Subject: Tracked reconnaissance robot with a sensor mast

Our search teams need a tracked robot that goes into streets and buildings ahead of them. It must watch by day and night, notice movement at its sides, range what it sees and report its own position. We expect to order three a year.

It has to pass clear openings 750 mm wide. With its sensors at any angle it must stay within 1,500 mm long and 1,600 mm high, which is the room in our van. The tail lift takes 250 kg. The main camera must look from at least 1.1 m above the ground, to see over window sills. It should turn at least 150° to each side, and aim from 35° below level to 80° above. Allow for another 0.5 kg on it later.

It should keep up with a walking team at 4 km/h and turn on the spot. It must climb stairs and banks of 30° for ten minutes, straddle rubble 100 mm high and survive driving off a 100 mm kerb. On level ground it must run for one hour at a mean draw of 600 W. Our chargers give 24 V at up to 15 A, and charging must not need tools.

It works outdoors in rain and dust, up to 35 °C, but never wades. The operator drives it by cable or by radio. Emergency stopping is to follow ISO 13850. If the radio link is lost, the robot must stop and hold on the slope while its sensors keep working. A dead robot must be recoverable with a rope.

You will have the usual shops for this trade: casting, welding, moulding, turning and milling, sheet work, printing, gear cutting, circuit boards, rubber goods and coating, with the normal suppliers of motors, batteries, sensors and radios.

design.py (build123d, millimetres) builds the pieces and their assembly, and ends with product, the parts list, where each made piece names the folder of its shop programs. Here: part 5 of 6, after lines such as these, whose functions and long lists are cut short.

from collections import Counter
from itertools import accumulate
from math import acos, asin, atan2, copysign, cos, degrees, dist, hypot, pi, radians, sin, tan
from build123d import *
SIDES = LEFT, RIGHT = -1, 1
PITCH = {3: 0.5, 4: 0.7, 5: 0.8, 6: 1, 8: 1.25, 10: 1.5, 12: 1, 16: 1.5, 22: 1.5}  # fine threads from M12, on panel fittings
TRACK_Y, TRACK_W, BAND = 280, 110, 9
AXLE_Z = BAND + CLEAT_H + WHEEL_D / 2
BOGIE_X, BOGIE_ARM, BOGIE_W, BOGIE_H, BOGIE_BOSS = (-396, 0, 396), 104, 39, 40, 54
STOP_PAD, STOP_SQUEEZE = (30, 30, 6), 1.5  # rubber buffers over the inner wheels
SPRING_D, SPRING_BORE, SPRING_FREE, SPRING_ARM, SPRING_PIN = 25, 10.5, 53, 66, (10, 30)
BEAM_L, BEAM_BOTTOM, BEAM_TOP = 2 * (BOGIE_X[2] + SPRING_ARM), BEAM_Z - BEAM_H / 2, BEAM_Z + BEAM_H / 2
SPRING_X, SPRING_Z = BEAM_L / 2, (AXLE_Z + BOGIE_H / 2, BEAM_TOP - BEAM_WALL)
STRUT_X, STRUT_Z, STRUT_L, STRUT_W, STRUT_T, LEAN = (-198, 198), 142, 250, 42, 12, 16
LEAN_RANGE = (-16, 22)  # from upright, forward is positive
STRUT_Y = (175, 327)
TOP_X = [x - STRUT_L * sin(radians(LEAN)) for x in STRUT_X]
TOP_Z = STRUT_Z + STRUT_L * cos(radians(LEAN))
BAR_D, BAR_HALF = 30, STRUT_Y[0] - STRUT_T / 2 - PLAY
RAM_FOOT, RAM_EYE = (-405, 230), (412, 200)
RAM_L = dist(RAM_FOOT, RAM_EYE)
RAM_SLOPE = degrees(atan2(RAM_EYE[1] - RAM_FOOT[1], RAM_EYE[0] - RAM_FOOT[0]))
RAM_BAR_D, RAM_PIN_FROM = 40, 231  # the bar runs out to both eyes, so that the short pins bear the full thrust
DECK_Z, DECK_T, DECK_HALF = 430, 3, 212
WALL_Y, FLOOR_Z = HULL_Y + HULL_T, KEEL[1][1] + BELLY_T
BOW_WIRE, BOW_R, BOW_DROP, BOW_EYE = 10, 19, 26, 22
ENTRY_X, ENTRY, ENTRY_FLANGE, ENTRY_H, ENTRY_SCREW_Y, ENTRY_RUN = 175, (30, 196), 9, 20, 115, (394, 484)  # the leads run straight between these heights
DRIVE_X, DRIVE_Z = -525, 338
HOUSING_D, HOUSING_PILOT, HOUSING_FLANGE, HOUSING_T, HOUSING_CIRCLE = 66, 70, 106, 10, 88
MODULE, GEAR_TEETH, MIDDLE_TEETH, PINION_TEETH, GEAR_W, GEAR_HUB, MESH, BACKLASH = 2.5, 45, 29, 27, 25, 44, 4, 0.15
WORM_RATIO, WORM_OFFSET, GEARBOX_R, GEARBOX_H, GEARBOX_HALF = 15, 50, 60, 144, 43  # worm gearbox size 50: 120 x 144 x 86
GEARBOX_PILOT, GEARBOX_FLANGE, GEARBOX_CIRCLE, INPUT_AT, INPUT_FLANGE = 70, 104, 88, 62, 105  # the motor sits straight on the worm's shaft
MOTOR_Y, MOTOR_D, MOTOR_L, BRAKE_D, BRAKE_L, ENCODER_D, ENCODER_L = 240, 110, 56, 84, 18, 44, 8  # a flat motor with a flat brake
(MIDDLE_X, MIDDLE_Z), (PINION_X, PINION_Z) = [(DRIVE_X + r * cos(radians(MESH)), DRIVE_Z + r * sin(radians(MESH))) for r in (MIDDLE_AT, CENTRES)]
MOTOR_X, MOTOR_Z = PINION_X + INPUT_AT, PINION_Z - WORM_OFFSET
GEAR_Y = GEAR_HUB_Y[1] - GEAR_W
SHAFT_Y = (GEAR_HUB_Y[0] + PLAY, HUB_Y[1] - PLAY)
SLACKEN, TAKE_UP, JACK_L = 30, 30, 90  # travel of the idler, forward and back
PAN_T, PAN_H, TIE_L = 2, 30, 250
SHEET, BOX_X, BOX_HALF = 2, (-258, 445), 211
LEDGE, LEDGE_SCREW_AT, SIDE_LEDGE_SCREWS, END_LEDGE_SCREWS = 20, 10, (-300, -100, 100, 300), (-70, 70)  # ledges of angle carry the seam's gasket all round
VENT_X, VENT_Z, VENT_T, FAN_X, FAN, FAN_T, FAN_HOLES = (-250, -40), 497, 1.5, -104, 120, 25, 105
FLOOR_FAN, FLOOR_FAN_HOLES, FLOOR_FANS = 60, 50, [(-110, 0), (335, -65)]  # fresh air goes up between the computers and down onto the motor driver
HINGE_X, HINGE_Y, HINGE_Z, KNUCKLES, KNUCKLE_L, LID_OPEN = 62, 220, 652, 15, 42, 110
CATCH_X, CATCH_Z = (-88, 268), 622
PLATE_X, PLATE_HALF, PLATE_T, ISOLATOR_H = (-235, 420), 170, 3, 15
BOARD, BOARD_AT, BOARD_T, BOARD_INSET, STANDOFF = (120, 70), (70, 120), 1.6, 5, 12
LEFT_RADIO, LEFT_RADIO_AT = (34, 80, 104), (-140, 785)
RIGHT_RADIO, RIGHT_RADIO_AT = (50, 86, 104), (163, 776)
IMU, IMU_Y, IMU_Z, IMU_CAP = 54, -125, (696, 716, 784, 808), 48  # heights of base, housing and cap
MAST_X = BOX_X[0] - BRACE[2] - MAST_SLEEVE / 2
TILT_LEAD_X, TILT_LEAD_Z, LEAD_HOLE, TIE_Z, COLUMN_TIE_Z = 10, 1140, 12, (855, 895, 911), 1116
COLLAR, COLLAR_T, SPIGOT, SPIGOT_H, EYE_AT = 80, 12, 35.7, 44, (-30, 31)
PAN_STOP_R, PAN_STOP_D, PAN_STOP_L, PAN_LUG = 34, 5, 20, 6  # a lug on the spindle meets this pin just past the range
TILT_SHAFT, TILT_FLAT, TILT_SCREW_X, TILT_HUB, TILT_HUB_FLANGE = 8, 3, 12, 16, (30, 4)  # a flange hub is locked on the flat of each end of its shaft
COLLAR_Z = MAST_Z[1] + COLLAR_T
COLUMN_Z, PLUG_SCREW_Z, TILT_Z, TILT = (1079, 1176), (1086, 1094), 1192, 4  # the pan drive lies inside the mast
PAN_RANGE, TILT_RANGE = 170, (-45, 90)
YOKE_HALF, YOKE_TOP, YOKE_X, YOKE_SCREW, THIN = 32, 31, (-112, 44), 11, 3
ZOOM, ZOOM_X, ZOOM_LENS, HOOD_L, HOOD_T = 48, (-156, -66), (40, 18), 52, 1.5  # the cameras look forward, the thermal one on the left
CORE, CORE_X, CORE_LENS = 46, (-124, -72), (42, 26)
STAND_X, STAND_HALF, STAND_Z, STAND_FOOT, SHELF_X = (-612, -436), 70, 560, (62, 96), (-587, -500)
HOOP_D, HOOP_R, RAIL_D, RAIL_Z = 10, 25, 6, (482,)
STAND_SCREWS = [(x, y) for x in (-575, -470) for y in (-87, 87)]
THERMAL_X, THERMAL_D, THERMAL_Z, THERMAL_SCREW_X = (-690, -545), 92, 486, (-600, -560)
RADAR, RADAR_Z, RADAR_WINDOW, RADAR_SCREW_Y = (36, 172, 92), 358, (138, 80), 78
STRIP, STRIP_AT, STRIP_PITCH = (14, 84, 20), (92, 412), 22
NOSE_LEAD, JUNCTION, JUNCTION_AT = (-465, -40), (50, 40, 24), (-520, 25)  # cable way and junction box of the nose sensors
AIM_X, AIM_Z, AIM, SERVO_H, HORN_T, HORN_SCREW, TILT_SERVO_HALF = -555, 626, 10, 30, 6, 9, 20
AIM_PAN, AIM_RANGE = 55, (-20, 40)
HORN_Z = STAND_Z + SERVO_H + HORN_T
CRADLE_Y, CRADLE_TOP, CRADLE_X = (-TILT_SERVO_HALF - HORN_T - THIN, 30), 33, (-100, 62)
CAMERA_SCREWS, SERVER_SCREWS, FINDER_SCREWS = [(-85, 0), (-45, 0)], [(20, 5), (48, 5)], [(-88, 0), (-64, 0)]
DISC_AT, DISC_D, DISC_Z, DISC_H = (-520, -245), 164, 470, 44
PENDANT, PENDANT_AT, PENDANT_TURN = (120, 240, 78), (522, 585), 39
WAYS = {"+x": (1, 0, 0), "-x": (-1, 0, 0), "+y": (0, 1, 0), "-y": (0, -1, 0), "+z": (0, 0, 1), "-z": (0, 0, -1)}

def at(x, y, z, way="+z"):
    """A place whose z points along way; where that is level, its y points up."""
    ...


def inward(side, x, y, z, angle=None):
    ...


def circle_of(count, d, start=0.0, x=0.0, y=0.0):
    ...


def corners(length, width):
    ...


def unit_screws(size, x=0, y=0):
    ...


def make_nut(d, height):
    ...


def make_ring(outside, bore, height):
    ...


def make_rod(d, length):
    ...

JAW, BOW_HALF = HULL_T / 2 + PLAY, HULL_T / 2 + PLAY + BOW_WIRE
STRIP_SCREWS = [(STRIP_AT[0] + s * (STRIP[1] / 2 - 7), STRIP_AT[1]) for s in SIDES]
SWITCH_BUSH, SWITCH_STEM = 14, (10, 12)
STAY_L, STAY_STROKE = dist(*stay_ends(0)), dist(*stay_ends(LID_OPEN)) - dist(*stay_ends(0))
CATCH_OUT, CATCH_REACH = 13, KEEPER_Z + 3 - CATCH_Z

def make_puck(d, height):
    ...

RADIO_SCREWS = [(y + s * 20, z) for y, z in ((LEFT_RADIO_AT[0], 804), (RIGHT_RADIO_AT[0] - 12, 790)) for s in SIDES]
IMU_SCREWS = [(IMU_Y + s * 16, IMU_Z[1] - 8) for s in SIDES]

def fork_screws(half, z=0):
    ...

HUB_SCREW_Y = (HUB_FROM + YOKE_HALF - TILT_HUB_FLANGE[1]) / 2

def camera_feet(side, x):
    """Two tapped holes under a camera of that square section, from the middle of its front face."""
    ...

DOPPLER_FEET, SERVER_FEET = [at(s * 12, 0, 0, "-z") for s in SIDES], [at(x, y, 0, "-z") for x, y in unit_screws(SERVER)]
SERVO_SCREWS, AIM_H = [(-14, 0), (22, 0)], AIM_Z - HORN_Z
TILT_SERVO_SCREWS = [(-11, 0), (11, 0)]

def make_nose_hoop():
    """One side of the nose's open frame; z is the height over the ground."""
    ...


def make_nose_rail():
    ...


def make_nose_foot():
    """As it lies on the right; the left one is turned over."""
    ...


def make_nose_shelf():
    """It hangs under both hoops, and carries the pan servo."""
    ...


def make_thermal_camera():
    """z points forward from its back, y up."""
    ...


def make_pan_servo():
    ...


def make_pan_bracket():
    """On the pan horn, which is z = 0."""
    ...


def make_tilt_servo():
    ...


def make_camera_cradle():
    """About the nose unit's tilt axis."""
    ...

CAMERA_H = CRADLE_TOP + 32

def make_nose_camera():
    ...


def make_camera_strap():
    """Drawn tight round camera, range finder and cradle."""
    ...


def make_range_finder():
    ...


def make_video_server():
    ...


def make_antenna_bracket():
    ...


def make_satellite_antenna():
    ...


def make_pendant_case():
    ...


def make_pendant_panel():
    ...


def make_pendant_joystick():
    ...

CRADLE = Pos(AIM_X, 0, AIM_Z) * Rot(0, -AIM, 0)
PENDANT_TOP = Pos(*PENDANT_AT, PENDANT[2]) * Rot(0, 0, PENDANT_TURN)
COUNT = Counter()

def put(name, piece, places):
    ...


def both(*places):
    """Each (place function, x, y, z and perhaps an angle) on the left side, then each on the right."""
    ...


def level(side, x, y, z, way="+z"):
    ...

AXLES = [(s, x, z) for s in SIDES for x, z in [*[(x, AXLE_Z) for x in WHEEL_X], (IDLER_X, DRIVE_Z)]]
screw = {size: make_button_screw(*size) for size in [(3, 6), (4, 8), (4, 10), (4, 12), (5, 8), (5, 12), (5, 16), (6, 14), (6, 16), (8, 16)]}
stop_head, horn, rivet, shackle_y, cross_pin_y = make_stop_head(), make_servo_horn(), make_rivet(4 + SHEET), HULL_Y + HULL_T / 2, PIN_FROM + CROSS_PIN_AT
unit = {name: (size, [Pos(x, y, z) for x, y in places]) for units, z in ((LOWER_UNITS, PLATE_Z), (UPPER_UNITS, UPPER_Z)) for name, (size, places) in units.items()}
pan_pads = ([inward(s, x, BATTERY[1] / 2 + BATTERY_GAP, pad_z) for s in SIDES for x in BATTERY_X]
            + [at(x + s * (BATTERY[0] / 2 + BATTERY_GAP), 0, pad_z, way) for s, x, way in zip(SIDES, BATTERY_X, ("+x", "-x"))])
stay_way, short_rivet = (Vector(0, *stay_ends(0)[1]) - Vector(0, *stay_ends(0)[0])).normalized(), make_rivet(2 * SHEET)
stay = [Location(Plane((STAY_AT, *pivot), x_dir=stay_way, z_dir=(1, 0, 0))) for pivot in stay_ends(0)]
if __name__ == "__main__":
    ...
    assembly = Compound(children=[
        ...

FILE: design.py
        *put("Thermal camera", make_thermal_camera(), [at(THERMAL_X[1], 0, THERMAL_Z, "-x")]),  # Thermal camera
        *put("Thermal camera window", make_puck(47.8, 4), [at(THERMAL_X[0] + 5, 0, THERMAL_Z, "-x")]),  # Thermal camera window
        *put("Thermal camera screw", screw[5, 12], [at(x, 0, DECK_Z - DECK_T, "-z") for x in THERMAL_SCREW_X]),  # Thermal camera screw
        *put("Nose hoop", make_nose_hoop(), both((level, 0, STAND_HALF, 0))),  # Nose hoop
        *put("Nose rail", make_nose_rail(), both(*[(level, STAND_X[0] - RAIL_D / 2, STAND_HALF - (HOOP_D + RAIL_D) / 2, z, "+x") for z in RAIL_Z])),  # Nose rail
        *put("Nose foot", make_nose_foot(), [at(0, 0, DECK_Z + THIN / 2, way) for way in ("-z", "+z")]),  # Nose foot
        *put("Nose shelf", make_nose_shelf(), [Pos(0, 0, STAND_Z)]),  # Nose shelf
        *put("Stand screw", screw[5, 16], [at(x, y, DECK_Z + THIN) for x, y in STAND_SCREWS]),  # Stand screw
        *put("Stand nut", make_nut(5, 6.2), [at(x, y, DECK_Z - DECK_T, "-z") for x, y in STAND_SCREWS]),  # Stand nut
        *put("Pan servo", make_pan_servo(), [Pos(AIM_X, 0, STAND_Z)]),  # Pan servo
        *put("Pan servo screw", screw[4, 10], [at(AIM_X + x, y, STAND_Z - THIN, "-z") for x, y in SERVO_SCREWS]),  # Pan servo screw
        *put("Pan horn", horn, [Pos(AIM_X, 0, STAND_Z + SERVO_H)]),  # Pan horn
        *put("Pan bracket", make_pan_bracket(), [Pos(AIM_X, 0, HORN_Z)]),  # Pan bracket
        *put("Pan horn screw", screw[4, 8], [at(AIM_X + s * HORN_SCREW, 0, HORN_Z + THIN) for s in SIDES]),  # Pan horn screw
        *put("Tilt servo", make_tilt_servo(), [Pos(AIM_X, 0, AIM_Z)]),  # Tilt servo
        *put("Tilt servo screw", screw[4, 10], [at(AIM_X + x, TILT_SERVO_HALF + THIN, AIM_Z + z, "+y") for x, z in TILT_SERVO_SCREWS]),  # Tilt servo screw
        *put("Tilt horn", horn, [CRADLE * at(0, -TILT_SERVO_HALF, 0, "-y")]),  # Tilt horn
        *put("Camera cradle", make_camera_cradle(), [CRADLE]),  # Camera cradle
        *put("Tilt horn screw", screw[4, 8], [CRADLE * at(s * HORN_SCREW, CRADLE_Y[0], 0, "-y") for s in SIDES]),  # Tilt horn screw
        *put("Nose camera", make_nose_camera(), [CRADLE]),  # Nose camera
        *put("Camera focus ring", make_ring(56, 44, 16), [CRADLE * at(-110, 0, CAMERA_H, "-x")]),  # Camera focus ring
        *put("Video server", make_video_server(), [CRADLE]),  # Video server
        *put("Cradle screw", screw[4, 10], [CRADLE * at(x, y, CRADLE_TOP - THIN, "-z") for x, y in CAMERA_SCREWS + SERVER_SCREWS]),  # Cradle screw
        *put("Range finder", make_range_finder(), [CRADLE]),  # Range finder
        *put("Camera strap", make_camera_strap(), [CRADLE]),  # Camera strap
        *put("Range finder screw", screw[4, 10], [CRADLE * at(x, CRADLE_Y[0] + THIN, z, "+y") for x, z in FINDER_SCREWS]),  # Range finder screw
        *put("Antenna bracket", make_antenna_bracket(), [Pos()]),  # Antenna bracket
        *put("Antenna stud", make_rod(6, 16), [Pos(*DISC_AT, DISC_Z - THIN)]),  # Antenna stud
        *put("Satellite antenna", make_satellite_antenna(), [Pos(*DISC_AT, DISC_Z)]),  # Satellite antenna
        *put("Antenna puck", make_puck(54, 20), [Pos(DISC_AT[0] + 36, DISC_AT[1] + 18, DISC_Z + DISC_H)]),  # Antenna puck

        *put("Pendant case", make_pendant_case(), [PENDANT_TOP * Pos(0, 0, -PENDANT[2])]),  # Pendant case
        *put("Pendant panel", make_pendant_panel(), [PENDANT_TOP]),  # Pendant panel
        *put("Pendant stop base", make_rod(46, 9), [PENDANT_TOP * Pos(32, -90, 2)]),  # Pendant stop base
        *put("Pendant stop head", stop_head, [PENDANT_TOP * Pos(32, -90, 11)]),  # Pendant stop head
        *put("Pendant joystick", make_pendant_joystick(), [PENDANT_TOP * Pos(x, y, 2) for x, y in ((28, -10), (11, 60))]),  # Pendant joystick
        *put("Pendant key", make_puck(16, 8), [PENDANT_TOP * Pos(x, y, 2) for x, y in ((-45, -90), (-45, -55), (-22, -65), (2, -58), (-25, 0), (-22, 40), (-45, 85), (-18, 90))]),  # Pendant key
    ])

    # ------------------------------------------------------------ materials and bought parts

    OLIVE, BLUE_GREY, SLATE, BLACK, BRIGHT = "#4a4f38 paint", "#8fa2b4 paint", "#66788a paint", "#1c1d1f plastic", "aluminium"
    HARD_COAT, PALE = "#45463c anodised aluminium", "#dcdcdc paint"
    ALU, ALU_SHEET, STEEL, BEAM_STEEL, SHAFT_STEEL = "aluminium 6061-T6", "aluminium 5052-H32", "mild steel S235", "structural steel S355", "alloy steel 42CrMo4"

    def made(name, material, finish, folder=None):
        return {name: {"folder": folder or name.lower().replace(" ", "_"), "material": material, "finish": finish}}

    def standard(size, *names):
        return {name: {"bought": size, "finish": "stainless steel"} for name in names}

    def bought(name, what, finish, grams, threads=(), **more):
        return {name: {"bought": what, "finish": finish, "grams": grams, **({"threads": list(threads)} if threads else {}), **more}}

    def tapped(d, depth, *places):
        return [{"male": False, "d": d, "pitch": PITCH[d], "from": list(p.position), "to": list((p * Pos(0, 0, -depth)).position)} for p in places]

    def shank(d, length):
        return [{"male": True, "d": d, "pitch": PITCH[d], "from": [0, 0, 0], "to": [0, 0, -length]}]

    def cased(name, what, finish, grams):
        return bought(name, what, finish, grams, tapped(4, 9, *[at(x, y, 0, "-z") for x, y in unit_screws(unit[name][0])]))

    # 3.5 N m through 25:1 at 80% gives 70 N m and 120 rpm at the sprocket.
    # The motor then loses 120 W, into its ribs, the gearbox and the hull's wall: in a climb of 15 minutes it warms by under 70 K. On level ground it loses some 20 W.
    DRIVE = ("worm gearbox size 50, 15:1, with 24 V 1100 W flat brushless motor (3.5 N m, 3000 rpm, 51 A, S2 15 min), flat spring brake 5 N m with latching hand release, "
             "and 500-line encoder with commutation tracks")
    RAM = "linear actuator 24 V 90 W, 3 kN, 15 mm/s, stroke 200, self-locking screw, potentiometer and two limit switches"
    PAN = "planetary gear motor 24 V 20 W, 300:1, 6 N m, 8 N m short-time, with encoder, brake and limit switches"
    TILTER = "worm gear motor 58 x 40 x 36, 24 V 20 W, 505:1, self-locking, 7 N m, 10 N m short-time, 8 mm flatted shaft on both sides, with encoder"
    SERVO = "servo 24 V 10 W with self-locking worm gear, 2 N m, 4 N m short-time, with encoder"
    HINGE, CATCH, LID_STAY = "aluminium piano hinge 50 x 2, cut to 630", "over-centre toggle catch", "telescopic friction lid stay, stroke 160, 80 N, with two pivot feet"
    STOP, REMOTE = "emergency stop button, 22 mm, 40 mm head, two normally closed contacts", "control pendant with joysticks, reset key and two-channel emergency stop"
    THERMAL, CAMERA, RADAR_UNIT = "thermal camera 12 V 5 W in a sealed housing", "zoom camera 12 V 4 W", "short-range radar 12 V 6 W with lens antenna"
    HEAD_CAMERA, THERMAL_CORE, DOPPLER_UNIT = "sealed colour camera 12 V 4 W with sun shield", "sealed thermal camera 12 V 2 W with 25 mm lens", "24 GHz radar module 12 V 1.5 W with lens antenna"
    NAVIGATOR, SOCKETS = "inertial navigation unit 5 V 1 W with connector base and antenna cap", "M12 sensor distributor 12 V, three sockets with caps"

    pieces = {
        **bought("Track", "rubber track belt 110 wide, steel cords, 38 cleats, 76 tapered drive lugs 52 x 20", "#45423d rubber", 7100, material="rubber CR"),
        **made("Lower beam", BEAM_STEEL, OLIVE), **made("Beam doubler", BEAM_STEEL, OLIVE), **made("Beam sleeve", STEEL, OLIVE), **made("Rod cheek", STEEL, SLATE), **made("Saddle cover", STEEL, SLATE),
        **made("Saddle cap", STEEL, BLUE_GREY), **made("Middle cap", STEEL, OLIVE, "beam_cap"), **made("Bogie stop", "rubber CR", "black rubber"),
        **bought("Bogie spring", f"hollow elastomer spring {SPRING_D} x {SPRING_BORE}, free length {SPRING_FREE}, polyurethane rubber 90 Shore A, 230 N/mm", "black rubber", 26, material="rubber"),
        **bought("Spring guide", "guide pin for elastomer springs 10 x 30, tapped M6", "zinc steel", 16, tapped(6, 12, at(0, 0, 0)), material="steel C45"),
        **made("Front cheek", STEEL, BLUE_GREY), **made("Middle cheek", STEEL, OLIVE, "bogie_cheek"),
        **made("Bogie", ALU, OLIVE), **made("Axle", "stainless steel 303", "stainless steel"),
        **made("Road wheel", ALU, "#1e2022 paint"), **made("Idler wheel", ALU, "#b4b4b0 paint"),
        **made("Road tyre", "rubber CR", "#7d4e38 rubber"), **made("Idler tyre", "rubber CR", "#7d4e38 rubber"),
        **bought("Bogie bush", "sintered bronze bush 12 x 16 x 39", "bronze", 26, material="sintered bronze"),
        **bought("Strut bush", "sintered bronze bush 16 x 20 x 12", "bronze", 10, material="sintered bronze"),
        **bought("Boss bush", "sintered bronze bush 16 x 20 x 16", "bronze", 13, material="sintered bronze"),
        **{k: v for name, length, grams in (("Lower", BAR_D, 4), ("Upper", BAR_D, 4), ("Actuator", RAM_BAR_D, 5.5))
           for k, v in bought(f"{name} spring pin", f"slotted spring pin ISO 8752 6 x {length}", "stainless steel", grams, material="stainless spring steel 301").items()},
        **{k: v for name in ("Strut washer", "Stud washer") for k, v in bought(name, "large washer ISO 7093 M8", "stainless steel", 6, material="stainless steel 304").items()},
        **bought("Pivot screw", "shoulder screw ISO 7379 12 x M10 x 50", "stainless steel", 70, [{**shank(10, 66)[0], "from": [0, 0, -50]}], material="alloy steel 42CrMo4"),
        # All bearings are sealed (2RS) and have clearance C3 where both rings are pressed; named by size alone
        **standard("BEARING 6004", "Axle bearing inner", "Axle bearing outer"), **standard("BEARING 6205", "Shaft bearing inner", "Shaft bearing outer"),
        **standard("BEARING 6802", "Pan bearing inner", "Pan bearing outer"), **standard("BEARING 6202", "Middle bearing inner", "Middle bearing outer"),
        **{k: v for name, grams in (("Neck bearing inner", 12), ("Neck bearing outer", 17))
           for k, v in bought(name, "sealed ball bearing 6807, 35 x 47 x 7", "stainless steel", grams, material="bearing steel 100Cr6").items()},
        **made("Lower cross bar", ALU, OLIVE), **made("Hull cross bar", ALU, OLIVE), **made("Actuator bar", ALU, OLIVE),
        **made("Lower pin", SHAFT_STEEL, "zinc steel", "strut_pin"), **made("Upper pin", SHAFT_STEEL, "zinc steel", "strut_pin"), **made("Actuator pin", SHAFT_STEEL, "zinc steel"),
        **made("Strut", STEEL, "#555b42 paint"), **made("Inner strut", STEEL, "#555b42 paint"), **made("Strut boss", STEEL, "#555b42 paint"),
        **{k: v for name in ("Slide block", "Left front block", "Right front block") for k, v in made(name, "acetal (POM)", "white plastic").items()},
        **bought("Actuator tube", RAM, "#3a3c3e paint", 2600), **bought("Actuator rod", RAM, "chrome", 900),
        **made("Left hull side", ALU_SHEET, "#3c4030 paint"), **made("Right hull side", ALU_SHEET, "#3c4030 paint"), **made("Belly", ALU_SHEET, "#3c4030 paint"),
        **made("Deck", ALU_SHEET, BRIGHT), **made("Nose tray", ALU_SHEET, BRIGHT), **made("Tail plate", ALU_SHEET, "#3c4030 paint"),
        **made("Nose seal", "foam", "black foam"), **made("Foot seal", "foam", "black foam"), **made("Battery pad", "foam", "black foam"),
        **bought("Cable entry", "split cable entry frame IP65 with gasket and slit inserts for 16 leads", BLACK, 190, tapped(4, ENTRY_FLANGE - 1, *[at(0, s * ENTRY_SCREW_Y, 0, "-z") for s in SIDES])),
        **bought("Grommet", "sealing grommet and cord grip for six leads in a 40 mm hole", "black rubber", 14, material="rubber EPDM"),
        **bought("Nose grommet", "sealing grommet and cord grip for two leads in a 32 mm hole", "black rubber", 8, material="rubber EPDM"),
        **bought("Shackle", "bow shackle 10 mm", "stainless steel", 110, tapped(10, BOW_WIRE, at(0, 0, -JAW)), material="stainless steel 316"),
        **made("Tensioner post", ALU, OLIVE), **made("Idler carrier", ALU, OLIVE), **made("Battery pan", ALU_SHEET, "#3c4030 paint"), **made("Battery clamp", ALU, BRIGHT),
        **bought("Battery", "sealed lead-acid battery 12 V 55 Ah", "#303234 plastic", 17500),
        **bought("Pole fuse", "insulated battery terminal clamp with 400 A and 20 A fuses", "#b02020 plastic", 110),
        **bought("Pole cover", "rubber cover for a battery pole", "black rubber", 8, material="rubber EPDM"),
        **made("Bearing housing", ALU, OLIVE), **made("Drive shaft", "steel C45", "blackened steel"), **made("Sprocket hub", "steel C45", "#a84a38 paint"),
        **made("Drive gear", "steel C45", "blackened steel"), **made("Middle gear", "steel C45", "blackened steel"), **made("Drive pinion", "steel C45", "blackened steel"),
        **made("Shaft sleeve", "stainless steel 303", "stainless steel"), **made("Gear stud", SHAFT_STEEL, "blackened steel"),
        **made("Gear case", ALU, BRIGHT),  # packed with grease, and bedded on the wall in liquid gasket
        **bought("Stud ring", "support ring DIN 988 S 15 x 21 x 1.5", "steel", 2, material="spring steel"),
        **made("Sprocket cage", ALU, HARD_COAT), **made("Guide ring", ALU_SHEET, HARD_COAT), **made("Sprocket ring", ALU_SHEET, "#585a4a paint"),
        **made("Shaft washer", STEEL, "#a84a38 paint", "end_washer"), **made("Pinion washer", STEEL, "#a84a38 paint", "end_washer"),
        **bought("Shaft seal", "radial lip seal 35 x 52 x 7", "black rubber", 14, material="rubber NBR"),
        **{k: v for name in ("Shaft key", "Pinion key") for k, v in bought(name, "parallel key DIN 6885 A 8 x 7 x 45", "steel", 19, material="steel C45").items()},
        **{k: v for name, s in (("Left gearbox", LEFT), ("Right gearbox", RIGHT))
           for k, v in bought(name, DRIVE, OLIVE, 2200, tapped(8, HOUSING_T, *[inward(s, x, WALL_Y, z) for x, z in circle_of(4, GEARBOX_CIRCLE, 45)])).items()},
        **bought("Worm wheel", DRIVE, "bronze", 1700, tapped(10, 18, at(0, 0, SHAFT_Y[0], "-z"))), **bought("Worm", DRIVE, "steel", 200),
        **bought("Drive motor stator", DRIVE, "#202124 paint", 1700), **bought("Drive motor rotor", DRIVE, "steel", 800),
        **bought("Drive brake", DRIVE, "#6a6458 paint", 550), **bought("Drive encoder", DRIVE, BLACK, 30),

        **made("Lower tier", ALU_SHEET, BLUE_GREY), **made("Upper tier", ALU_SHEET, BLUE_GREY), **made("Lid", ALU_SHEET, "#a3b6c9 paint"), **made("Vent", ALU_SHEET, "#141516 paint"),
        **made("Tier gasket", "foam", "black foam"), **made("Lid gasket", "foam", "black foam"), **made("Equipment plate", ALU_SHEET, BRIGHT),
        **made("Side ledge", ALU, BLUE_GREY), **made("End ledge", ALU, BLUE_GREY), **made("Corner angle", ALU, BLUE_GREY), **made("Watchdog board", "FR4", "green"),
        **bought("Seam spacer", "spacer 4.3 x 8 x 2", "stainless steel", 0.6, material="stainless steel 304"), **bought("Filter pad", "filter pad 72 x 72 x 5 with adhesive rim", "black foam", 2, material="foam"),
        **bought("Riser edging", "rubber edge grommet strip for 2 mm sheet", "black rubber", 20, material="rubber EPDM"),
        **bought("Fan", "fan 120 x 25, 24 V 4 W, with filter", BLACK, 160, tapped(4, FAN_T, *[at(x, y, 0, "-z") for x, y in corners(FAN_HOLES, FAN_HOLES)])),
        **bought("Floor fan", "fan 60 x 25, 24 V 3 W, 60 m3/h, with guard", BLACK, 80, tapped(4, FAN_T, *[at(x, y, 0, "-z") for x, y in corners(FLOOR_FAN_HOLES, FLOOR_FAN_HOLES)])),
        **bought("Isolator switch", "battery isolator switch 48 V 300 A", BLACK, 320, [{**shank(22, SHEET)[0], "from": [0, 0, SWITCH_BUSH]}]),
        **bought("Isolator key", "key of the battery isolator", "#6b3a28 plastic", 6),
        **bought("Charging socket", "charging socket 24 V 15 A with cap", BLACK, 45, shank(22, 26)),
        **bought("Pilot lamp", "LED pilot lamp 24 V 0.3 W", "chrome", 12, shank(12, 20)),
        **bought("Reset button", "sealed momentary push button, 12 mm, normally open, with 24 V 0.3 W lamp", "chrome", 14, shank(12, 20)),
        **bought("Link plug", "keyed bayonet link plug, 19 poles, on its dummy socket", "#4c5044 paint", 110, shank(22, 12)),
        **bought("Rear plug", "M12 data socket with plug", BLACK, 25, shank(12, 14)), **bought("Fuse holder", "panel fuse holder with 5 A fuse", BLACK, 10, shank(12, 18)),
        **bought("Service plug", "12 V service socket with angled plug", "#d8202c plastic", 30, shank(12, 14)),
        **bought("Pendant socket", "keyed bayonet socket with plug, 19 poles", "#4c5044 paint", 150, shank(22, 16)),
        **bought("Front plug", "sealed keyed M16 socket with plug, for signal, supply and coaxial contacts", BLACK, 30, shank(16, 12)), **bought("Radio gland", "cable gland M16, blue", "#23407e plastic", 10, shank(16, 12)),
        **{k: v for name in ("Switch nut", "Socket nut", "Link nut", "Stop button nut") for k, v in bought(name, "panel nut M22 x 1.5", "zinc steel", 12, tapped(22, 6, at(0, 0, 6))).items()},
        **bought("Isolator", "rubber isolator 20 x 15, M5", "black rubber", 14, tapped(5, 6.5, at(0, 0, ISOLATOR_H), at(0, 0, 0, "-z"))),
        **cased("Motor driver", "two-channel brushless motor driver 24 V 2 x 60 A, 120 A peak, with encoder inputs", "#2b4f8c paint", 900),
        **cased("Contactor", "contactor 350 A with mirror contact, coil 24 V 8 W", BLACK, 600),
        **cased("Safety relay", "two-channel safety relay 24 V 2 W with monitored reset, feedback input and force-guided 6 A contacts", "#e8c220 plastic", 210),
        **cased("Main fuse", "bolt-down fuses, 250 A for the drives and 30 A for the logic, in one holder", BLACK, 200), **cased("Actuator driver", "two-channel DC motor driver 24 V 2 x 12 A with 20 A input fuse", BRIGHT, 180),
        **cased("Controller", "real-time controller 24 V 15 W with encoder, analogue and relay channels", "#c9c5b8 paint", 1300),
        **cased("Fuse block", "fuse block, eight ways to 20 A, with minus bar", BLACK, 150),
        **cased("Converter 12 V", "isolated DC converter 24 V to 12 V, 240 W, with a battery port that charges at 4 A at most", BRIGHT, 780), **cased("Converter 5 V", "isolated DC converter 24 V to 5 V, 30 W", BRIGHT, 230),
        **cased("Computer", "embedded computer 12 V 35 W", "#33363a paint", 2100), **cased("Ethernet switch", "Ethernet switch, eight ports, 12 V 5 W", "#2f4a72 paint", 450),
        **cased("Video capture", "video capture unit 5 V 4 W", "#c9c5b8 paint", 220), **cased("Head driver", "four-channel servo driver 24 V 4 x 3 A", BRIGHT, 150),
        **cased("Sensor terminals", "terminal block 12 V with twelve fused ways and through terminals for data", "#8c8f92 plastic", 220),
        **cased("Stop receiver", "safety radio receiver 868 MHz, 24 V 3 W, with two force-guided stop contacts that open when the link is lost, and a start contact", "#e8c220 plastic", 240),
        **bought("Board spacer", "threaded spacer M3 x 12", "brass", 2, tapped(3, STANDOFF, at(0, 0, STANDOFF))),
        **bought("Hinge leaf", HINGE, BLUE_GREY, 130), **bought("Hinge flap", HINGE, BLUE_GREY, 90),

        **bought("Stay tube", LID_STAY, "stainless steel", 90), **bought("Stay rod", LID_STAY, "stainless steel", 70), **bought("Stay foot", LID_STAY, "stainless steel", 18),
        **bought("Catch base", CATCH, "stainless steel", 25), **bought("Catch loop", CATCH, "stainless steel", 15), **bought("Catch keeper", "keeper plate for a toggle catch", "stainless steel", 14),
        **bought("Stop button base", STOP, "#e8c220 plastic", 60, shank(22, 40)), **bought("Stop button head", STOP, "#d8303c plastic", 20),
        **bought("Lid antenna", "satellite patch antenna 5 V 0.1 W on an adhesive pad", "#3c3e42 plastic", 35),

        **made("Frame upright", ALU, BLUE_GREY), **made("Frame bar", ALU, BLUE_GREY), **made("Frame bracket", ALU_SHEET, BLUE_GREY), **made("Radio panel", ALU_SHEET, BLUE_GREY),
        **{k: v for name, what, grams, centre, screws in (("Video radio", "video radio 12 V 8 W with two stub antennas", 420, LEFT_RADIO_AT, RADIO_SCREWS[:2]),
                                                          ("Data radio", "data radio 12 V 6 W with whip antenna", 560, RIGHT_RADIO_AT, RADIO_SCREWS[2:]))
           for k, v in bought(name, what, "#1a1b18 paint", grams, tapped(4, 9, *[at(0, y - centre[0], z - centre[1], "-x") for y, z in screws])).items()},
        **bought("Inertial base", NAVIGATOR, BLACK, 70, tapped(4, 9, *[at(IMU / 2, y - IMU_Y, z, "+x") for y, z in IMU_SCREWS])),
        **bought("Inertial unit", NAVIGATOR, "#e88a14 plastic", 190), **bought("Inertial cap", NAVIGATOR, BLACK, 40),
        **bought("Rod antenna", "rod antenna 2.4 GHz, 50 ohm", "white plastic", 110, shank(12, 33)), **bought("Whip antenna", "whip antenna 868 MHz, 50 ohm", BLACK, 30, shank(12, 33)),

        **made("Mast foot", ALU_SHEET, "#b9c0c6 paint"), **made("Mast sleeve", ALU, BLUE_GREY), **made("Mast tube", ALU, BLUE_GREY), **made("Mast collar", ALU, BLUE_GREY),
        **made("Pan spindle", ALU, BRIGHT), **made("Pan column", ALU, BLUE_GREY), **made("Head yoke", ALU_SHEET, BRIGHT), **made("Head tray", ALU_SHEET, "#434246 paint"),
        **made("Head plate", ALU_SHEET, "#5e9cc8 paint"), **made("Sensor hanger", ALU_SHEET, BLUE_GREY),
        **made("Mast brace", ALU_SHEET, BLUE_GREY), **made("Sensor tray", ALU_SHEET, "#b9c0c6 paint"), **made("Battery saddle", "rubber CR", "black rubber"),
        **bought("Mast grommet", "rubber grommet for a 12 mm hole", "black rubber", 1, material="rubber EPDM"),
        **bought("Cable tie", "cable tie 5 x 200", BLACK, 1, material="PA6"), **bought("Frame tie", "cable tie 5 x 150", BLACK, 1, material="PA6"),
        **bought("Pan motor", PAN, BLACK, 400), **bought("Pan output", PAN, "steel", 18),
        **bought("Pan key", "parallel key DIN 6885 A 2 x 2 x 18", "steel", 0.6, material="steel C45"),
        **bought("Spindle ring", "spiral retaining ring for a 15 mm shaft", "stainless steel", 0.6, material="stainless spring steel 301", flexible=True),
        **bought("Tilt motor", TILTER, "#a9adb0 paint", 360, tapped(4, 9, *fork_screws(SPIGOT / 2, -TILT_Z))), **bought("Tilt output", TILTER, "steel", 24),
        **bought("Tilt hub", "flange hub for an 8 mm shaft, tapped M4", "zinc steel", 28,
                 tapped(4, TILT_HUB_FLANGE[1], *[at(s * YOKE_SCREW, 0, YOKE_HALF) for s in SIDES], at(0, TILT_HUB / 2, HUB_SCREW_Y, "+y")), material="steel C45"),
        **bought("Head camera", HEAD_CAMERA, "#d8dadc paint", 300, tapped(4, 9, *camera_feet(ZOOM, ZOOM_X))),
        **bought("Head camera glass", HEAD_CAMERA, "#14181e plastic", 6), **bought("Camera hood", HEAD_CAMERA, "#2e3034 plastic", 15),
        **bought("Head thermal camera", THERMAL_CORE, "#b8bcc0 paint", 220, tapped(4, 9, *camera_feet(CORE, CORE_X))), **bought("Head thermal window", THERMAL_CORE, "#a05a28 plastic", 14),
        **bought("Radar module", DOPPLER_UNIT, BRIGHT, 130, tapped(4, 9, *DOPPLER_FEET)), **bought("Radar module lens", DOPPLER_UNIT, "#3a3834 plastic", 4),
        **bought("Head video server", "sealed two-channel video server 12 V 6 W with two serial ports and 5 GHz radio", "#dcd2ca paint", 380, tapped(4, 9, *SERVER_FEET)),
        **bought("Head plug", "keyed bayonet socket with plug, 10 poles", "#6f6a52 paint", 70, shank(16, 13)), **bought("Head antenna", "stub antenna 5 GHz, 50 ohm", "white plastic", 25, shank(16, 13)),
        **bought("Mast sensor", "driving camera 12 V 2 W", "#2c3fa0 paint", 150, tapped(4, 9, *[at(s * 16, 0, 0, "-z") for s in SIDES])),
        **bought("Collar eye", "eye bolt M6", "stainless steel", 14, shank(6, 10)), **bought("Nose eye", "eye bolt M6 x 10", "stainless steel", 14, shank(6, 10)),
        **bought("Sensor battery", "sealed lead-acid sensor battery 12 V 22 Ah in a case, with 15 A fuse and switch", "#e0442a plastic", 7200),
        **bought("Battery strap", "webbing strap 28 wide with cam buckle", "black fabric", 45, material="fabric"),
        **bought("Hold-down strap", "webbing strap 25 wide with two flat hooks and cam buckle", "black fabric", 55, material="fabric"),

        **made("Nose hoop", ALU, PALE), **made("Nose rail", ALU, PALE), **made("Nose foot", ALU_SHEET, PALE), **made("Nose shelf", ALU_SHEET, PALE),
        **bought("Camera strap", "hook-and-loop strap 28 wide", "#c22a48 fabric", 14, material="fabric"),
        **made("Pan bracket", ALU_SHEET, "#1e2022 paint"), **made("Camera cradle", ALU_SHEET, "#1e2022 paint"), **made("Antenna bracket", ALU_SHEET, BRIGHT),
        **bought("Radar", RADAR_UNIT, "#7d8184 paint", 700, tapped(4, 9, *[at(0, s * RADAR_SCREW_Y, 0, "-x") for s in SIDES])),
        **bought("Radar window", RADAR_UNIT, BLACK, 6), **bought("Radar lens", RADAR_UNIT, BLACK, 10),
        **bought("Socket strip", SOCKETS, "#b4b8bc plastic", 40, tapped(4, 9, *[at(0, y - STRIP_AT[0], 0, "+x") for y, _ in STRIP_SCREWS])), **bought("Socket cap", SOCKETS, BLACK, 2),
        **bought("Nose junction box", "sensor junction box 12 V, five ports", BLACK, 70, tapped(4, 9, *[at(x, y, 0, "-z") for x, y in unit_screws(JUNCTION)])),
        **bought("Ultrasonic sensor", "ultrasonic sensor M16, 12 V 0.5 W", "#2f62c0 plastic", 35, shank(16, 40)),
        **bought("Thermal camera", THERMAL, "#b8bcc0 paint", 1200, tapped(5, 11, *[at(0, DECK_Z - THERMAL_Z, THERMAL_X[1] - x, "-y") for x in THERMAL_SCREW_X])),
        **bought("Thermal camera window", THERMAL, "#a05a28 plastic", 30),
        **bought("Pan servo", "pan " + SERVO, BLACK, 170, tapped(4, 9, *[at(x, y, 0, "-z") for x, y in SERVO_SCREWS])),
        **bought("Tilt servo", "tilt " + SERVO, BLACK, 130, tapped(4, 9, *[at(x, TILT_SERVO_HALF, z, "+y") for x, z in TILT_SERVO_SCREWS])),
        **{k: v for name in ("Pan", "Tilt") for k, v in bought(f"{name} horn", f"{name.lower()} {SERVO}", BLACK, 12, tapped(4, HORN_T, *[at(s * HORN_SCREW, 0, HORN_T) for s in SIDES])).items()},
        **bought("Nose camera", CAMERA, "white paint", 300, tapped(4, 9, *[at(x, y, CRADLE_TOP, "-z") for x, y in CAMERA_SCREWS])), **bought("Camera focus ring", CAMERA, "#55575a plastic", 15),
        **bought("Video server", "video server 12 V 3 W", "#4d4d4f paint", 180, tapped(4, 9, *[at(x, y, CRADLE_TOP, "-z") for x, y in SERVER_SCREWS])),
        **bought("Range finder", "laser range finder 12 V 2 W", BLACK, 200, tapped(4, 9, *[at(x, CRADLE_Y[0], z, "+y") for x, z in FINDER_SCREWS])),
        **bought("Satellite antenna", "satellite antenna 5 V 0.3 W", "white plastic", 480, tapped(6, 16, at(0, 0, 0, "-z"))),
        **bought("Antenna puck", "correction signal antenna 5 V 0.1 W on an adhesive pad", "#55575a plastic", 70),
        **bought("Pendant case", REMOTE, "#525c3a paint", 1300), **bought("Pendant panel", REMOTE, "#b4bcb4 paint", 140), **bought("Pendant stop base", REMOTE, "#e8c220 plastic", 30),
        **bought("Pendant stop head", REMOTE, "#d8303c plastic", 20), **bought("Pendant joystick", REMOTE, BLACK, 40), **bought("Pendant key", REMOTE, "#34507c plastic", 4),

        **standard("ISO7380 M3x6", "Board screw"), **standard("ISO7380 M3x8", "Spacer screw"), **standard("ISO4762 M3x16", "Pan motor screw with thread lock"), **standard("ISO4762 M5x12", "Case screw with thread lock"),
        **standard("RIVET 4x6", "Catch rivet", "Keeper rivet"), **standard("RIVET 4x4", "Ledge rivet", "Leaf rivet", "Flap rivet", "Stay rivet"),
        **standard("ISO7380 M4x8", "Tail screw with thread lock", "Entry screw with thread lock", "Upper unit screw with thread lock", "Collar screw", "Column screw with thread lock",
                   "Yoke screw with thread lock", "Head tray screw with thread lock", "Module screw with thread lock", "Pan horn screw", "Tilt horn screw"),
        **standard("ISO7380 M4x10", "Vent screw", "Lower unit screw with thread lock", "Tier screw", "Radio screw", "Inertial unit screw", "Mast sensor screw", "Radar screw",
                   "Pan servo screw", "Tilt servo screw", "Cradle screw", "Range finder screw", "Junction screw", "Strip screw"),
        **standard("ISO7380 M4x12", "Fan screw", "Floor fan screw", "Earth screw", "Head plate screw", "Hanger screw with thread lock"), **standard("ISO7380 M5x16", "Stand screw"),
        **standard("ISO7380 M5x12", "Tray screw with thread lock", "Frame screw", "Thermal camera screw"),
        **standard("ISO7380 M5x8", "Isolator foot screw with thread lock", "Isolator top screw with thread lock"), **standard("ISO7380 M6x16", "Box screw with thread lock", "Foot screw with thread lock", "Bonding screw",
                   "Hub screw with thread lock", "Ring screw with thread lock"),
        **standard("ISO7380 M8x16", "Housing screw with thread lock", "Gearbox screw with thread lock"), **standard("ISO7040 M6", "Bonding nut"),
        **standard("ISO7380 M6x14", "Brace screw with thread lock", "Spring screw with thread lock"), **standard("ISO4017 M8x16", "Strut bolt with thread lock", "Stud bolt with thread lock"),
        **standard("ISO4017 M8x20", "Axle bolt with thread lock"), **standard("ISO4017 M10x30", "Shackle pin"), **standard(f"ROD M8x{TIE_L}", "Tie rod"),
        **standard("ISO4017 M10x20", "Shaft bolt with thread lock", "Pinion bolt with thread lock"), **standard("ISO4017 M10x25", "Post bolt"),
        **standard("ISO4017 M10x60", "Carrier bolt"), **standard(f"ISO4017 M10x{JACK_L}", "Jack screw"), **standard("ISO7089 M10", "Carrier washer"),
        **standard("ISO4026 M5x10", "Block set screw"), **standard("ISO4026 M3x4", "Sleeve set screw"), **standard("ISO4026 M4x5", "Hub set screw with thread lock"),
        **standard("ISO7040 M10", "Pivot nut"), **standard("ISO7040 M8", "Tie nut", "Belly nut"), **standard("ISO7040 M5", "Frame nut", "Stand nut"), **standard("ISO10511 M4", "Vent nut", "Earth nut", "Head plate nut"), **standard("ISO4032 M10", "Jack nut"),
        **standard("ISO4035 M12x1", "Lamp nut", "Rear nut", "Antenna nut"), **standard("ISO4035 M16x1.5", "Front plug nut", "Radio gland nut", "Ultrasonic nut", "Head plug nut"),
        **standard("DIN6799 12", "Actuator clip"), **standard("CLINCH M4", "Clinch nut", "Tray nut"), **standard("CLINCH M6", "Box nut", "Foot nut", "Brace nut"),
        **standard("STUD M6x16", "Antenna stud"), **standard(f"ISO2338 {PAN_STOP_D}x{PAN_STOP_L}", "Pan stop pin"),
    }

    # ------------------------------------------------------------ bodies, joints and joins

    def every(*names):
        return [f"{name}-{k + 1}" for name in names for k in range(COUNT[name])]

    def share(k, of, *names):
        """The k-th of equal shares of each piece's copies."""
        return [copy for name in names for copy in every(name)[k * COUNT[name] // of:(k + 1) * COUNT[name] // of]]

    def one(name, k=0):
        return f"{name}-{k + 1}"

    def hinge(name, on, moves, place, axis=(0, 1, 0), **more):
        return {"name": name, "type": "hinge", "on": on, "moves": moves, "at": list(place), "axis": list(axis), **more}

    def ram_length(lean):
        shift = [STRUT_L * (sin(radians(LEAN)) - sin(radians(lean))), STRUT_L * (cos(radians(lean)) - cos(radians(LEAN)))]
        return dist([a + b for a, b in zip(RAM_FOOT, shift)], RAM_EYE)

    def wheel_set(i, k):
        """Wheels and tyres on axle k of side i; the last axle is the idler's."""
        return share(6 * i + k, 12, "Road wheel", "Road tyre") if k < 6 else share(i, 2, "Idler wheel", "Idler tyre")

    STROKE = [round(ram_length(lean) - RAM_L) for lean in LEAN_RANGE]
    ROCK = round(degrees(asin((BEAM_BOTTOM - STOP_PAD[2] + STOP_SQUEEZE - AXLE_Z - BOGIE_BOSS / 2) / BOGIE_ARM)), 1)
    pin_edge = (SPRING_ARM + SPRING_PIN[0] / 2, SPRING_Z[1] - SPRING_PIN[1] - AXLE_Z)
    LIFT = round(degrees(atan2(pin_edge[1], pin_edge[0]) - asin(BOGIE_H / 2 / hypot(*pin_edge))), 1)
    ram_way = [cos(radians(RAM_SLOPE)), 0, sin(radians(RAM_SLOPE))]
    beam_plates = ("Front cheek", "Middle cheek", "Rod cheek", "Beam doubler")
    beam_parts = ("Lower beam", "Beam sleeve", *beam_plates, "Saddle cap", "Middle cap")
    bodies = {"undercarriage": every("Track", *beam_parts, "Saddle cover", "Bogie stop", "Bogie spring", "Spring guide", "Spring screw with thread lock", "Pivot screw", "Pivot nut", "Lower cross bar", "Lower pin", "Lower spring pin",
                                     "Sleeve set screw", *[name for name in COUNT if name.startswith("Pendant") and name != "Pendant socket"]) + share(0, 2, "Strut washer", "Strut bolt with thread lock")}
    joints, loops, couples, stops, bends, springs, drives, joins = [], [], [], [], [], [], [], []

    for i, (s, side) in enumerate(zip(SIDES, ("left", "right"))):
        for k, (y, x, top) in enumerate((y, x, top) for y in STRUT_Y for x, top in zip(STRUT_X, TOP_X)):
            name = f"{side} strut {k + 1}"
            bodies[name] = share(2 * i + k % 2, 4, *(("Inner strut", "Strut boss", "Boss bush") if k < 2 else ("Strut", "Strut bush")))
            joints.append(hinge(name, "undercarriage", name, (x, s * y, STRUT_Z), range=[LEAN - LEAN_RANGE[1], LEAN - LEAN_RANGE[0]]))
            if i == k == 0:
                joints.append(hinge("hull pivot", name, "hull", (top, s * y, TOP_Z), range=[LEAN_RANGE[0] - LEAN, LEAN_RANGE[1] - LEAN]))
            else:
                loops.append({"between": [name, "hull"], "at": [top, s * y, TOP_Z], "axis": [0, 1, 0]})
        bodies[f"{side} actuator tube"], bodies[f"{side} actuator rod"] = [one("Actuator tube", i)], [one("Actuator rod", i)]
        joints.append(hinge(f"{side} actuator pivot", "hull", f"{side} actuator tube", (RAM_FOOT[0], s * TRACK_Y, RAM_FOOT[1]), range=[-2, 2]))
        joints.append({"name": f"{side} actuator", "type": "slide", "on": f"{side} actuator tube", "moves": f"{side} actuator rod", "at": [RAM_EYE[0], s * TRACK_Y, RAM_EYE[1]], "axis": ram_way, "range": STROKE})
        loops.append({"between": [f"{side} actuator rod", "undercarriage"], "at": [RAM_EYE[0], s * TRACK_Y, RAM_EYE[1]], "axis": [0, 1, 0]})

        track = f"{side} track"
        bodies[f"{side} sprocket"] = share(i, 2, "Drive shaft", "Shaft bearing inner", "Shaft sleeve", "Shaft key", "Drive gear", "Sprocket hub", "Shaft washer", "Shaft bolt with thread lock", "Sprocket cage",
                                           "Guide ring", "Sprocket ring", "Ring screw with thread lock", "Hub screw with thread lock")
        bodies[f"{side} pinion"] = share(i, 2, "Worm wheel", "Pinion key", "Drive pinion", "Pinion washer", "Pinion bolt with thread lock")
        bodies[f"{side} middle gear"] = share(i, 2, "Middle gear", "Middle bearing outer")
        bodies[f"{side} rotor"] = share(i, 2, "Worm", "Drive motor rotor")
        joints += [hinge(track, "hull", f"{side} sprocket", (DRIVE_X, s * TRACK_Y, DRIVE_Z)), hinge(f"{side} pinion", "hull", f"{side} pinion", (PINION_X, s * MOTOR_Y, PINION_Z)),
                   hinge(f"{side} middle gear", "hull", f"{side} middle gear", (MIDDLE_X, s * (GEAR_Y + GEAR_W / 2), MIDDLE_Z)), hinge(f"{side} rotor", "hull", f"{side} rotor", (MOTOR_X, s * MOTOR_Y, MOTOR_Z), (1, 0, 0))]
        couples += [{"follows": f"{side} middle gear", "drive": track, "ratio": -GEAR_TEETH / MIDDLE_TEETH, "between": [one("Middle gear", i), one("Drive gear", i)]},
                    {"follows": f"{side} pinion", "drive": f"{side} middle gear", "ratio": -MIDDLE_TEETH / PINION_TEETH, "between": [one("Drive pinion", i), one("Middle gear", i)]},
                    {"follows": f"{side} rotor", "drive": f"{side} pinion", "ratio": WORM_RATIO, "between": [one("Worm", i), one("Worm wheel", i)], "unit": True}]
        drives.append({"joint": track, "by": [one("Drive motor stator", i), one("Drive motor rotor", i)], "rated": 70, "peak": 140, "speed": 720, "brake": True})

        for k, x in enumerate(BOGIE_X):
            name = f"{side} bogie {k + 1}"
            bodies[name] = share(3 * i + k, 6, "Bogie", "Bogie bush") + [c for axle in (2 * k, 2 * k + 1) for c in share(7 * i + axle, 14, "Axle bearing outer")]
            ends = [(-LIFT, one("Spring guide", 2 * i + 1)) if k == 2 else (-ROCK, one("Bogie stop", 4 * i + 2 * k)),
                    (LIFT, one("Spring guide", 2 * i)) if k == 0 else (ROCK, one("Bogie stop", 4 * i + 2 * k - 1))]
            joints.append(hinge(name, "undercarriage", name, (x, s * TRACK_Y, AXLE_Z), range=[angle for angle, _ in ends], holds_by="load"))
            stops += [{"joint": name, "at": angle, "between": [one("Bogie", 3 * i + k), stop]} for angle, stop in ends]
            bends += [[stop, one("Bogie", 3 * i + k)] for _, stop in ends if stop in every("Bogie stop")]
            if x:
                foot, seat = ([copysign(SPRING_X, x), s * TRACK_Y, z] for z in SPRING_Z)
                springs.append({"copy": one("Bogie spring", 2 * i + k // 2), "from": [name, foot], "to": ["undercarriage", seat]})
            joins.append([one("Bogie bush", 3 * i + k), one("Bogie", 3 * i + k), "press"])
        for k, (_, x, z) in enumerate(AXLES[:7]):
            name, carrier = (f"{side} wheel {k + 1}", one("Bogie", 3 * i + k // 2)) if k < 6 else (f"{side} idler", one("Idler carrier", i))
            wheels = wheel_set(i, k)
            bodies[name] = share(7 * i + k, 14, "Axle", "Axle bearing inner", "Axle bolt with thread lock") + wheels
            joints.append(hinge(name, f"{side} bogie {k // 2 + 1}" if k < 6 else "hull", name, (x, s * TRACK_Y, z)))
            couples.append({"follows": name, "drive": track, "between": [wheels[2], one("Sprocket ring", i)], "belt": one("Track", i)})
            joins += [[tyre, wheel, "glue"] for wheel, tyre in zip(wheels[:2], wheels[2:])]
            joins += [[ring, carrier, "press"] for ring in share(7 * i + k, 14, "Axle bearing outer")]
            joins += [[ring, one("Axle", 7 * i + k), "press"] for ring in share(7 * i + k, 14, "Axle bearing inner")]

        wall = one(f"{side.title()} hull side")
        joins += [[part, one("Lower beam", i), "weld"] for part in share(i, 2, *beam_parts[1:])]  # MIG
        joins += [[plate, one("Beam sleeve", 2 * i + k % 2), "weld"] for k, plate in enumerate(share(i, 2, "Beam doubler"))]  # MIG
        joins += [[one("Saddle cover", i), plate, "weld"] for plate in share(i, 2, "Rod cheek")] + [[one("Saddle cap", i), plate, "weld"] for plate in share(i, 2, "Front cheek")]  # MIG
        joins += [[pad, one("Lower beam", i), "glue"] for pad in share(i, 2, "Bogie stop")]
        joins.append([one("Guide ring", i), one("Sprocket cage", i), "weld"])  # TIG, a plug weld on the end of each bar
        joins += [[part, wall, "weld"] for part in every("Belly", "Hull cross bar", "Actuator bar", "Tail plate")]  # TIG
        joins += [[ring, one("Middle gear", i), "press"] for ring in share(i, 2, "Middle bearing outer")] + [[nut, wall, "press"] for nut in share(i, 2, "Foot nut")]
        joins += [[one("Frame upright", i), part, "weld"] for part in (one("Frame bar"), one("Radio panel"), one("Frame bracket", i))]  # TIG
        joins += [[ring, one("Bearing housing", i), "press"] for ring in share(i, 2, "Shaft bearing outer", "Shaft seal")]
        joins += [[part, one("Drive shaft", i), "press"] for part in share(i, 2, "Shaft bearing inner", "Shaft key")]
        joins += [[one("Pinion key", i), one("Worm wheel", i), "press"], [one("Grommet", i), wall, "snap"]]

    joins += [[bush, one(eye, k // 2), "press"] for name, eye in (("Strut bush", "Strut"), ("Boss bush", "Strut boss")) for k, bush in enumerate(every(name))]
    joins += [[eye, one("Inner strut", k // 2), "weld"] for k, eye in enumerate(every("Strut boss"))]  # MIG
    joins += [[spring_pin, part, "press"] for place, bar_name in (("Lower", "Lower cross bar"), ("Upper", "Hull cross bar"), ("Actuator", "Actuator bar"))
              for k, spring_pin in enumerate(every(f"{place} spring pin")) for part in (one(f"{place} pin", k), one(bar_name, k % COUNT[bar_name]))]
    joins += [[clip, pin, "snap"] for clip, pin in zip(every("Actuator clip"), every("Actuator pin"))]
    ledges = [ledge for name, screws in (("Side ledge", SIDE_LEDGE_SCREWS), ("End ledge", END_LEDGE_SCREWS)) for ledge in every(name) for _ in screws]
    joins += [[c, ledge, "press"] for c, ledge in zip(every("Clinch nut"), ledges)] + [[c, one("Upper tier"), "press"] for c in every("Brace nut")]
    joins += [[c, one("Head tray"), "press"] for c in every("Tray nut")] + [[c, one("Nose hoop", k // len(RAIL_Z)), "weld"] for k, c in enumerate(every("Nose rail"))]  # TIG
    joins += [[hoop, c, "weld"] for k, hoop in enumerate(every("Nose hoop")) for c in (one("Nose shelf"), one("Nose foot", k))]  # TIG
    joins += [[c, one("Lower tier"), "press"] for c in every("Box nut")] + [[c, one("Mast collar"), "press"] for c in every("Neck bearing outer", "Pan bearing outer", "Pan stop pin")]
    joins += [[c, one("Mast tube" if k < len(TIE_Z) else "Pan column"), "tie"] for k, c in enumerate(every("Cable tie"))] + [[c, one("Pan spindle"), "glue"] for c in every("Neck bearing inner", "Pan bearing inner")]
    joins += [[c, one("Lower tier"), "glue"] for c in every("Filter pad")]
    joins += [[c, one("Mast foot"), "glue"] for c in every("Foot seal")] + [[c, one("Battery", k % 2), "press"] for k, c in enumerate(every("Pole cover"))]
    joins.append([one("Pole fuse"), one("Battery", 1), "clamp"])
    joins += [[c, one("Battery pan" if k < len(pan_pads) else "Battery"), "glue"] for k, c in enumerate(every("Battery pad"))]
    joins += [[one("Mast grommet", k), one(tube), "snap"] for k, tube in enumerate(("Mast tube", "Pan column"))]
    joins += [[one(a), one(b), how] for a, b, how in (("Mast sleeve", "Mast foot", "weld"), ("Mast tube", "Mast sleeve", "weld"), ("Lid gasket", "Lid", "glue"), ("Lid antenna", "Lid", "glue"),
                                                      ("Antenna puck", "Satellite antenna", "glue"), ("Antenna stud", "Antenna bracket", "press"), ("Battery pan", "Belly", "weld"),
                                                      ("Nose grommet", "Nose tray", "snap"), ("Riser edging", "Upper tier", "snap"), ("Nose seal", "Belly", "glue"), ("Tail plate", "Belly", "weld"),
                                                      ("Tier gasket", "Side ledge", "glue"), ("Isolator key", "Isolator switch", "press"), ("Frame tie", "Frame upright", "tie"),
                                                      ("Mast brace", "Mast sleeve", "weld"), ("Sensor tray", "Mast foot", "weld"), ("Battery saddle", "Mast sleeve", "glue"),
                                                      ("Camera strap", "Nose camera", "tie"), ("Battery strap", "Sensor battery", "tie"), ("Hold-down strap", "Sensor battery", "tie"), ("Hold-down strap", "Sensor tray", "tie"),
                                                      ("Sensor battery", "Sensor tray", "rests"), ("Pan key", "Pan output", "press"), ("Spindle ring", "Pan spindle", "snap"))]
    joins.append([one("Pan output"), one("Pan spindle"), "glue"])  # retaining compound, good for some 20 N m, takes the play out of shaft and key

    head_modules = [("Head camera", "Head camera glass", "Camera hood"), ("Head thermal camera", "Head thermal window"), ("Radar module", "Radar module lens"), ("Head video server",)]
    bodies |= {
        "lid": every("Lid", "Lid gasket", "Hinge flap", "Flap rivet", "Catch keeper", "Keeper rivet", "Stop button base", "Stop button head", "Stop button nut", "Lid antenna")
        + share(1, 2, "Stay foot", "Stay rivet"),
        "stay tube": every("Stay tube"), "stay rod": every("Stay rod"),
        "front catch": [one("Catch loop", 0)], "rear catch": [one("Catch loop", 1)],
        "column": every("Pan output", "Pan key", "Neck bearing inner", "Pan bearing inner", "Spindle ring", "Pan spindle", "Pan column", "Column screw with thread lock", "Tilt motor")
        + [one("Mast grommet", 1), one("Cable tie", len(TIE_Z))],
        "head": every("Tilt output", "Tilt hub", "Hub set screw with thread lock", "Head yoke", "Yoke screw with thread lock", "Head tray", "Tray nut", "Head tray screw with thread lock",
                      *[name for parts in head_modules for name in parts], "Module screw with thread lock", "Head plate", "Head plate screw", "Head plate nut", "Head plug", "Head antenna", "Head plug nut"),
        "nose turret": every("Pan horn", "Pan bracket", "Pan horn screw", "Tilt servo", "Tilt servo screw"),
        "nose cradle": every("Tilt horn", "Camera cradle", "Tilt horn screw", "Nose camera", "Camera focus ring", "Video server", "Cradle screw", "Range finder", "Range finder screw", "Camera strap"),
    }
    elsewhere = {copy for copies in bodies.values() for copy in copies}
    bodies["hull"] = [copy for copy in every(*COUNT) if copy not in elsewhere]

    # Over the box the controller keeps the head's tilt within 40 degrees below level, where the lid clears it, and it parks the head level before it shuts down.
    CATCH_OPEN, unlatched, friction = 180, {"front catch": 90, "rear catch": 90}, every("Stay tube", "Stay rod")
    joints += [
        hinge("head pan", "hull", "column", (MAST_X, 0, COLLAR_Z), (0, 0, 1), range=[-PAN_RANGE, PAN_RANGE]),
        hinge("head tilt", "column", "head", (MAST_X, 0, TILT_Z), range=[a + TILT for a in TILT_RANGE]),
        hinge("nose pan", "hull", "nose turret", (AIM_X, 0, HORN_Z), (0, 0, 1), range=[-AIM_PAN, AIM_PAN]),
        hinge("nose tilt", "nose turret", "nose cradle", (AIM_X, 0, AIM_Z), range=[a + AIM for a in AIM_RANGE]),
        *[hinge(name, "hull", name, (x, -BOX_HALF - CATCH_OUT, CATCH_Z), (1, 0, 0), range=[0, CATCH_OPEN], holds_by=[one("Catch base", k), one("Catch loop", k)])
          for k, (name, x) in enumerate(zip(("front catch", "rear catch"), CATCH_X))],
        hinge("lid", "hull", "lid", (HINGE_X, HINGE_Y, HINGE_Z), (-1, 0, 0), range=[0, LID_OPEN], after=unlatched, holds_by=friction),
        hinge("stay pivot", "hull", "stay tube", stay[0].position, (1, 0, 0), range=[0, 12]),
        {"name": "lid stay", "type": "slide", "on": "stay tube", "moves": "stay rod", "at": list(stay[1].position), "axis": list(stay_way), "range": [0, STAY_STROKE], "after": unlatched, "holds_by": friction},
    ]
    loops.append({"between": ["stay rod", "lid"], "at": list(stay[1].position), "axis": [1, 0, 0]})
    stops.append({"joint": "lid", "at": LID_OPEN, "between": friction})
    # The brake of the actuator is its self-locking screw, and that of the tilt drive and of each nose servo its self-locking worm
    drives += [
        {"joint": "left actuator", "by": [one("Actuator tube"), one("Actuator rod")], "rated": 3000, "peak": 4000, "speed": 15, "brake": True},
        {"joint": "head pan", "by": every("Pan motor", "Pan output"), "rated": 5, "peak": 8, "speed": 60, "brake": True},
        {"joint": "head tilt", "by": every("Tilt motor", "Tilt output"), "rated": 6, "peak": 10, "speed": 30, "brake": True},
        {"joint": "nose pan", "by": every("Pan servo", "Pan horn"), "rated": 2, "peak": 4, "speed": 120, "brake": True},
        {"joint": "nose tilt", "by": every("Tilt servo", "Tilt horn"), "rated": 2, "peak": 4, "speed": 120, "brake": True},
    ]

    # ------------------------------------------------------------ order of assembly

    def fit(copies, way="+z", travel=40):
        return {"put": copies, "from": list(WAYS.get(way, way) if isinstance(way, str) else way), "travel": travel}

    def each(way, travel, *names):
        """All copies of each piece in turn, from one way."""
        return [fit(every(name), way, travel) for name in names]

    def sides(travel, *names, inside=False):
        """The left and the right copies of each piece in turn, from outside or from the robot's middle."""
        return [fit(share(i, 2, name), (0, -s if inside else s, 0), travel) for name in names for i, s in enumerate(SIDES)]

    def from_above(name, across, along=0):
        """Down into the box, then outward under its ledge."""
        return [{"put": share(i, 2, name), "path": [[0, -s * across, 0], *[[along, 0, 0]] * bool(along), [0, 0, 160]]} for i, s in enumerate(SIDES)]

    def at_end_wall(along, *names):
        return [{"put": every(name), "path": [[along, 0, 0], [0, 0, 160]]} for name in names]

    def under_deck(name, k, drop, along):
        """In through the track loop, along the hull, and up under its flange."""
        side = SIDES[2 * k // COUNT[name]]
        return {"put": [one(name, k)], "path": [[0, 0, -drop], *[[along, 0, 0]] * bool(along), [0, side * 170, 0]]}

    def group(name, steps, way=None, travel=60):
        return [{"group": name, "steps": steps}] + ([fit([f"@{name}"], way, travel)] if way else [])

    def axle_steps(i, k):
        """Bearings, axle and wheels into their bogie or carrier, which is there."""
        out, back = (0, SIDES[i], 0), (0, -SIDES[i], 0)
        inner, outer, bolts = (share(7 * i + k, 14, name) for name in ("Axle bearing inner", "Axle bearing outer", "Axle bolt with thread lock"))
        wheels = wheel_set(i, k)
        steps = [fit([inner[1], outer[1]], back), fit([one("Axle", 7 * i + k)], out, 90), fit([inner[0], outer[0]], out)]
        for n, way in enumerate((out, back)):
            steps += group(wheels[n].lower(), [{"put": [wheels[n]]}, fit([wheels[n + 2]], way)], way) + [fit([bolts[n]], way)]
        return steps

    def turned_way(frame, way):
        return tuple((frame * Pos(*WAYS[way])).position - frame.position)

    order = [{"put": every("Left hull side")}, *each("+y", 40, "Belly", "Hull cross bar", "Right hull side"), *each("+y", 450, "Actuator bar"), *each("+x", 20, "Tail plate"),
             *each("+z", 260, "Battery pan"), *each("-z", 10, "Foot nut"), *sides(50, "Upper pin", "Actuator pin"), *each("+z", 60, "Upper spring pin"), *each("-z", 45, "Actuator spring pin"),
             *sides(20, "Bonding screw"), *sides(15, "Bonding nut", inside=True), *each("-x", 15, "Nose seal"), *each("-z", 30, "Shackle"), *sides(40, "Shackle pin")]
    for k in range(4):
        out, back, bushes = (0, SIDES[k // 2], 0), (0, -SIDES[k // 2], 0), share(k, 4, "Boss bush")
        order += group(f"inner strut {k + 1}", [{"put": [one("Inner strut", k)]}, fit(share(k, 4, "Strut boss"), out, 15), fit(bushes[::2], back, 20), fit(bushes[1::2], out, 20)], out, 180)
        order += group(f"outer strut {k + 1}", [{"put": [one("Strut", k)]}, fit(share(k, 4, "Strut bush"), out, 15)])
    order += [*sides(20, "Grommet", "Tensioner post"), *sides(30, "Post bolt", inside=True)]
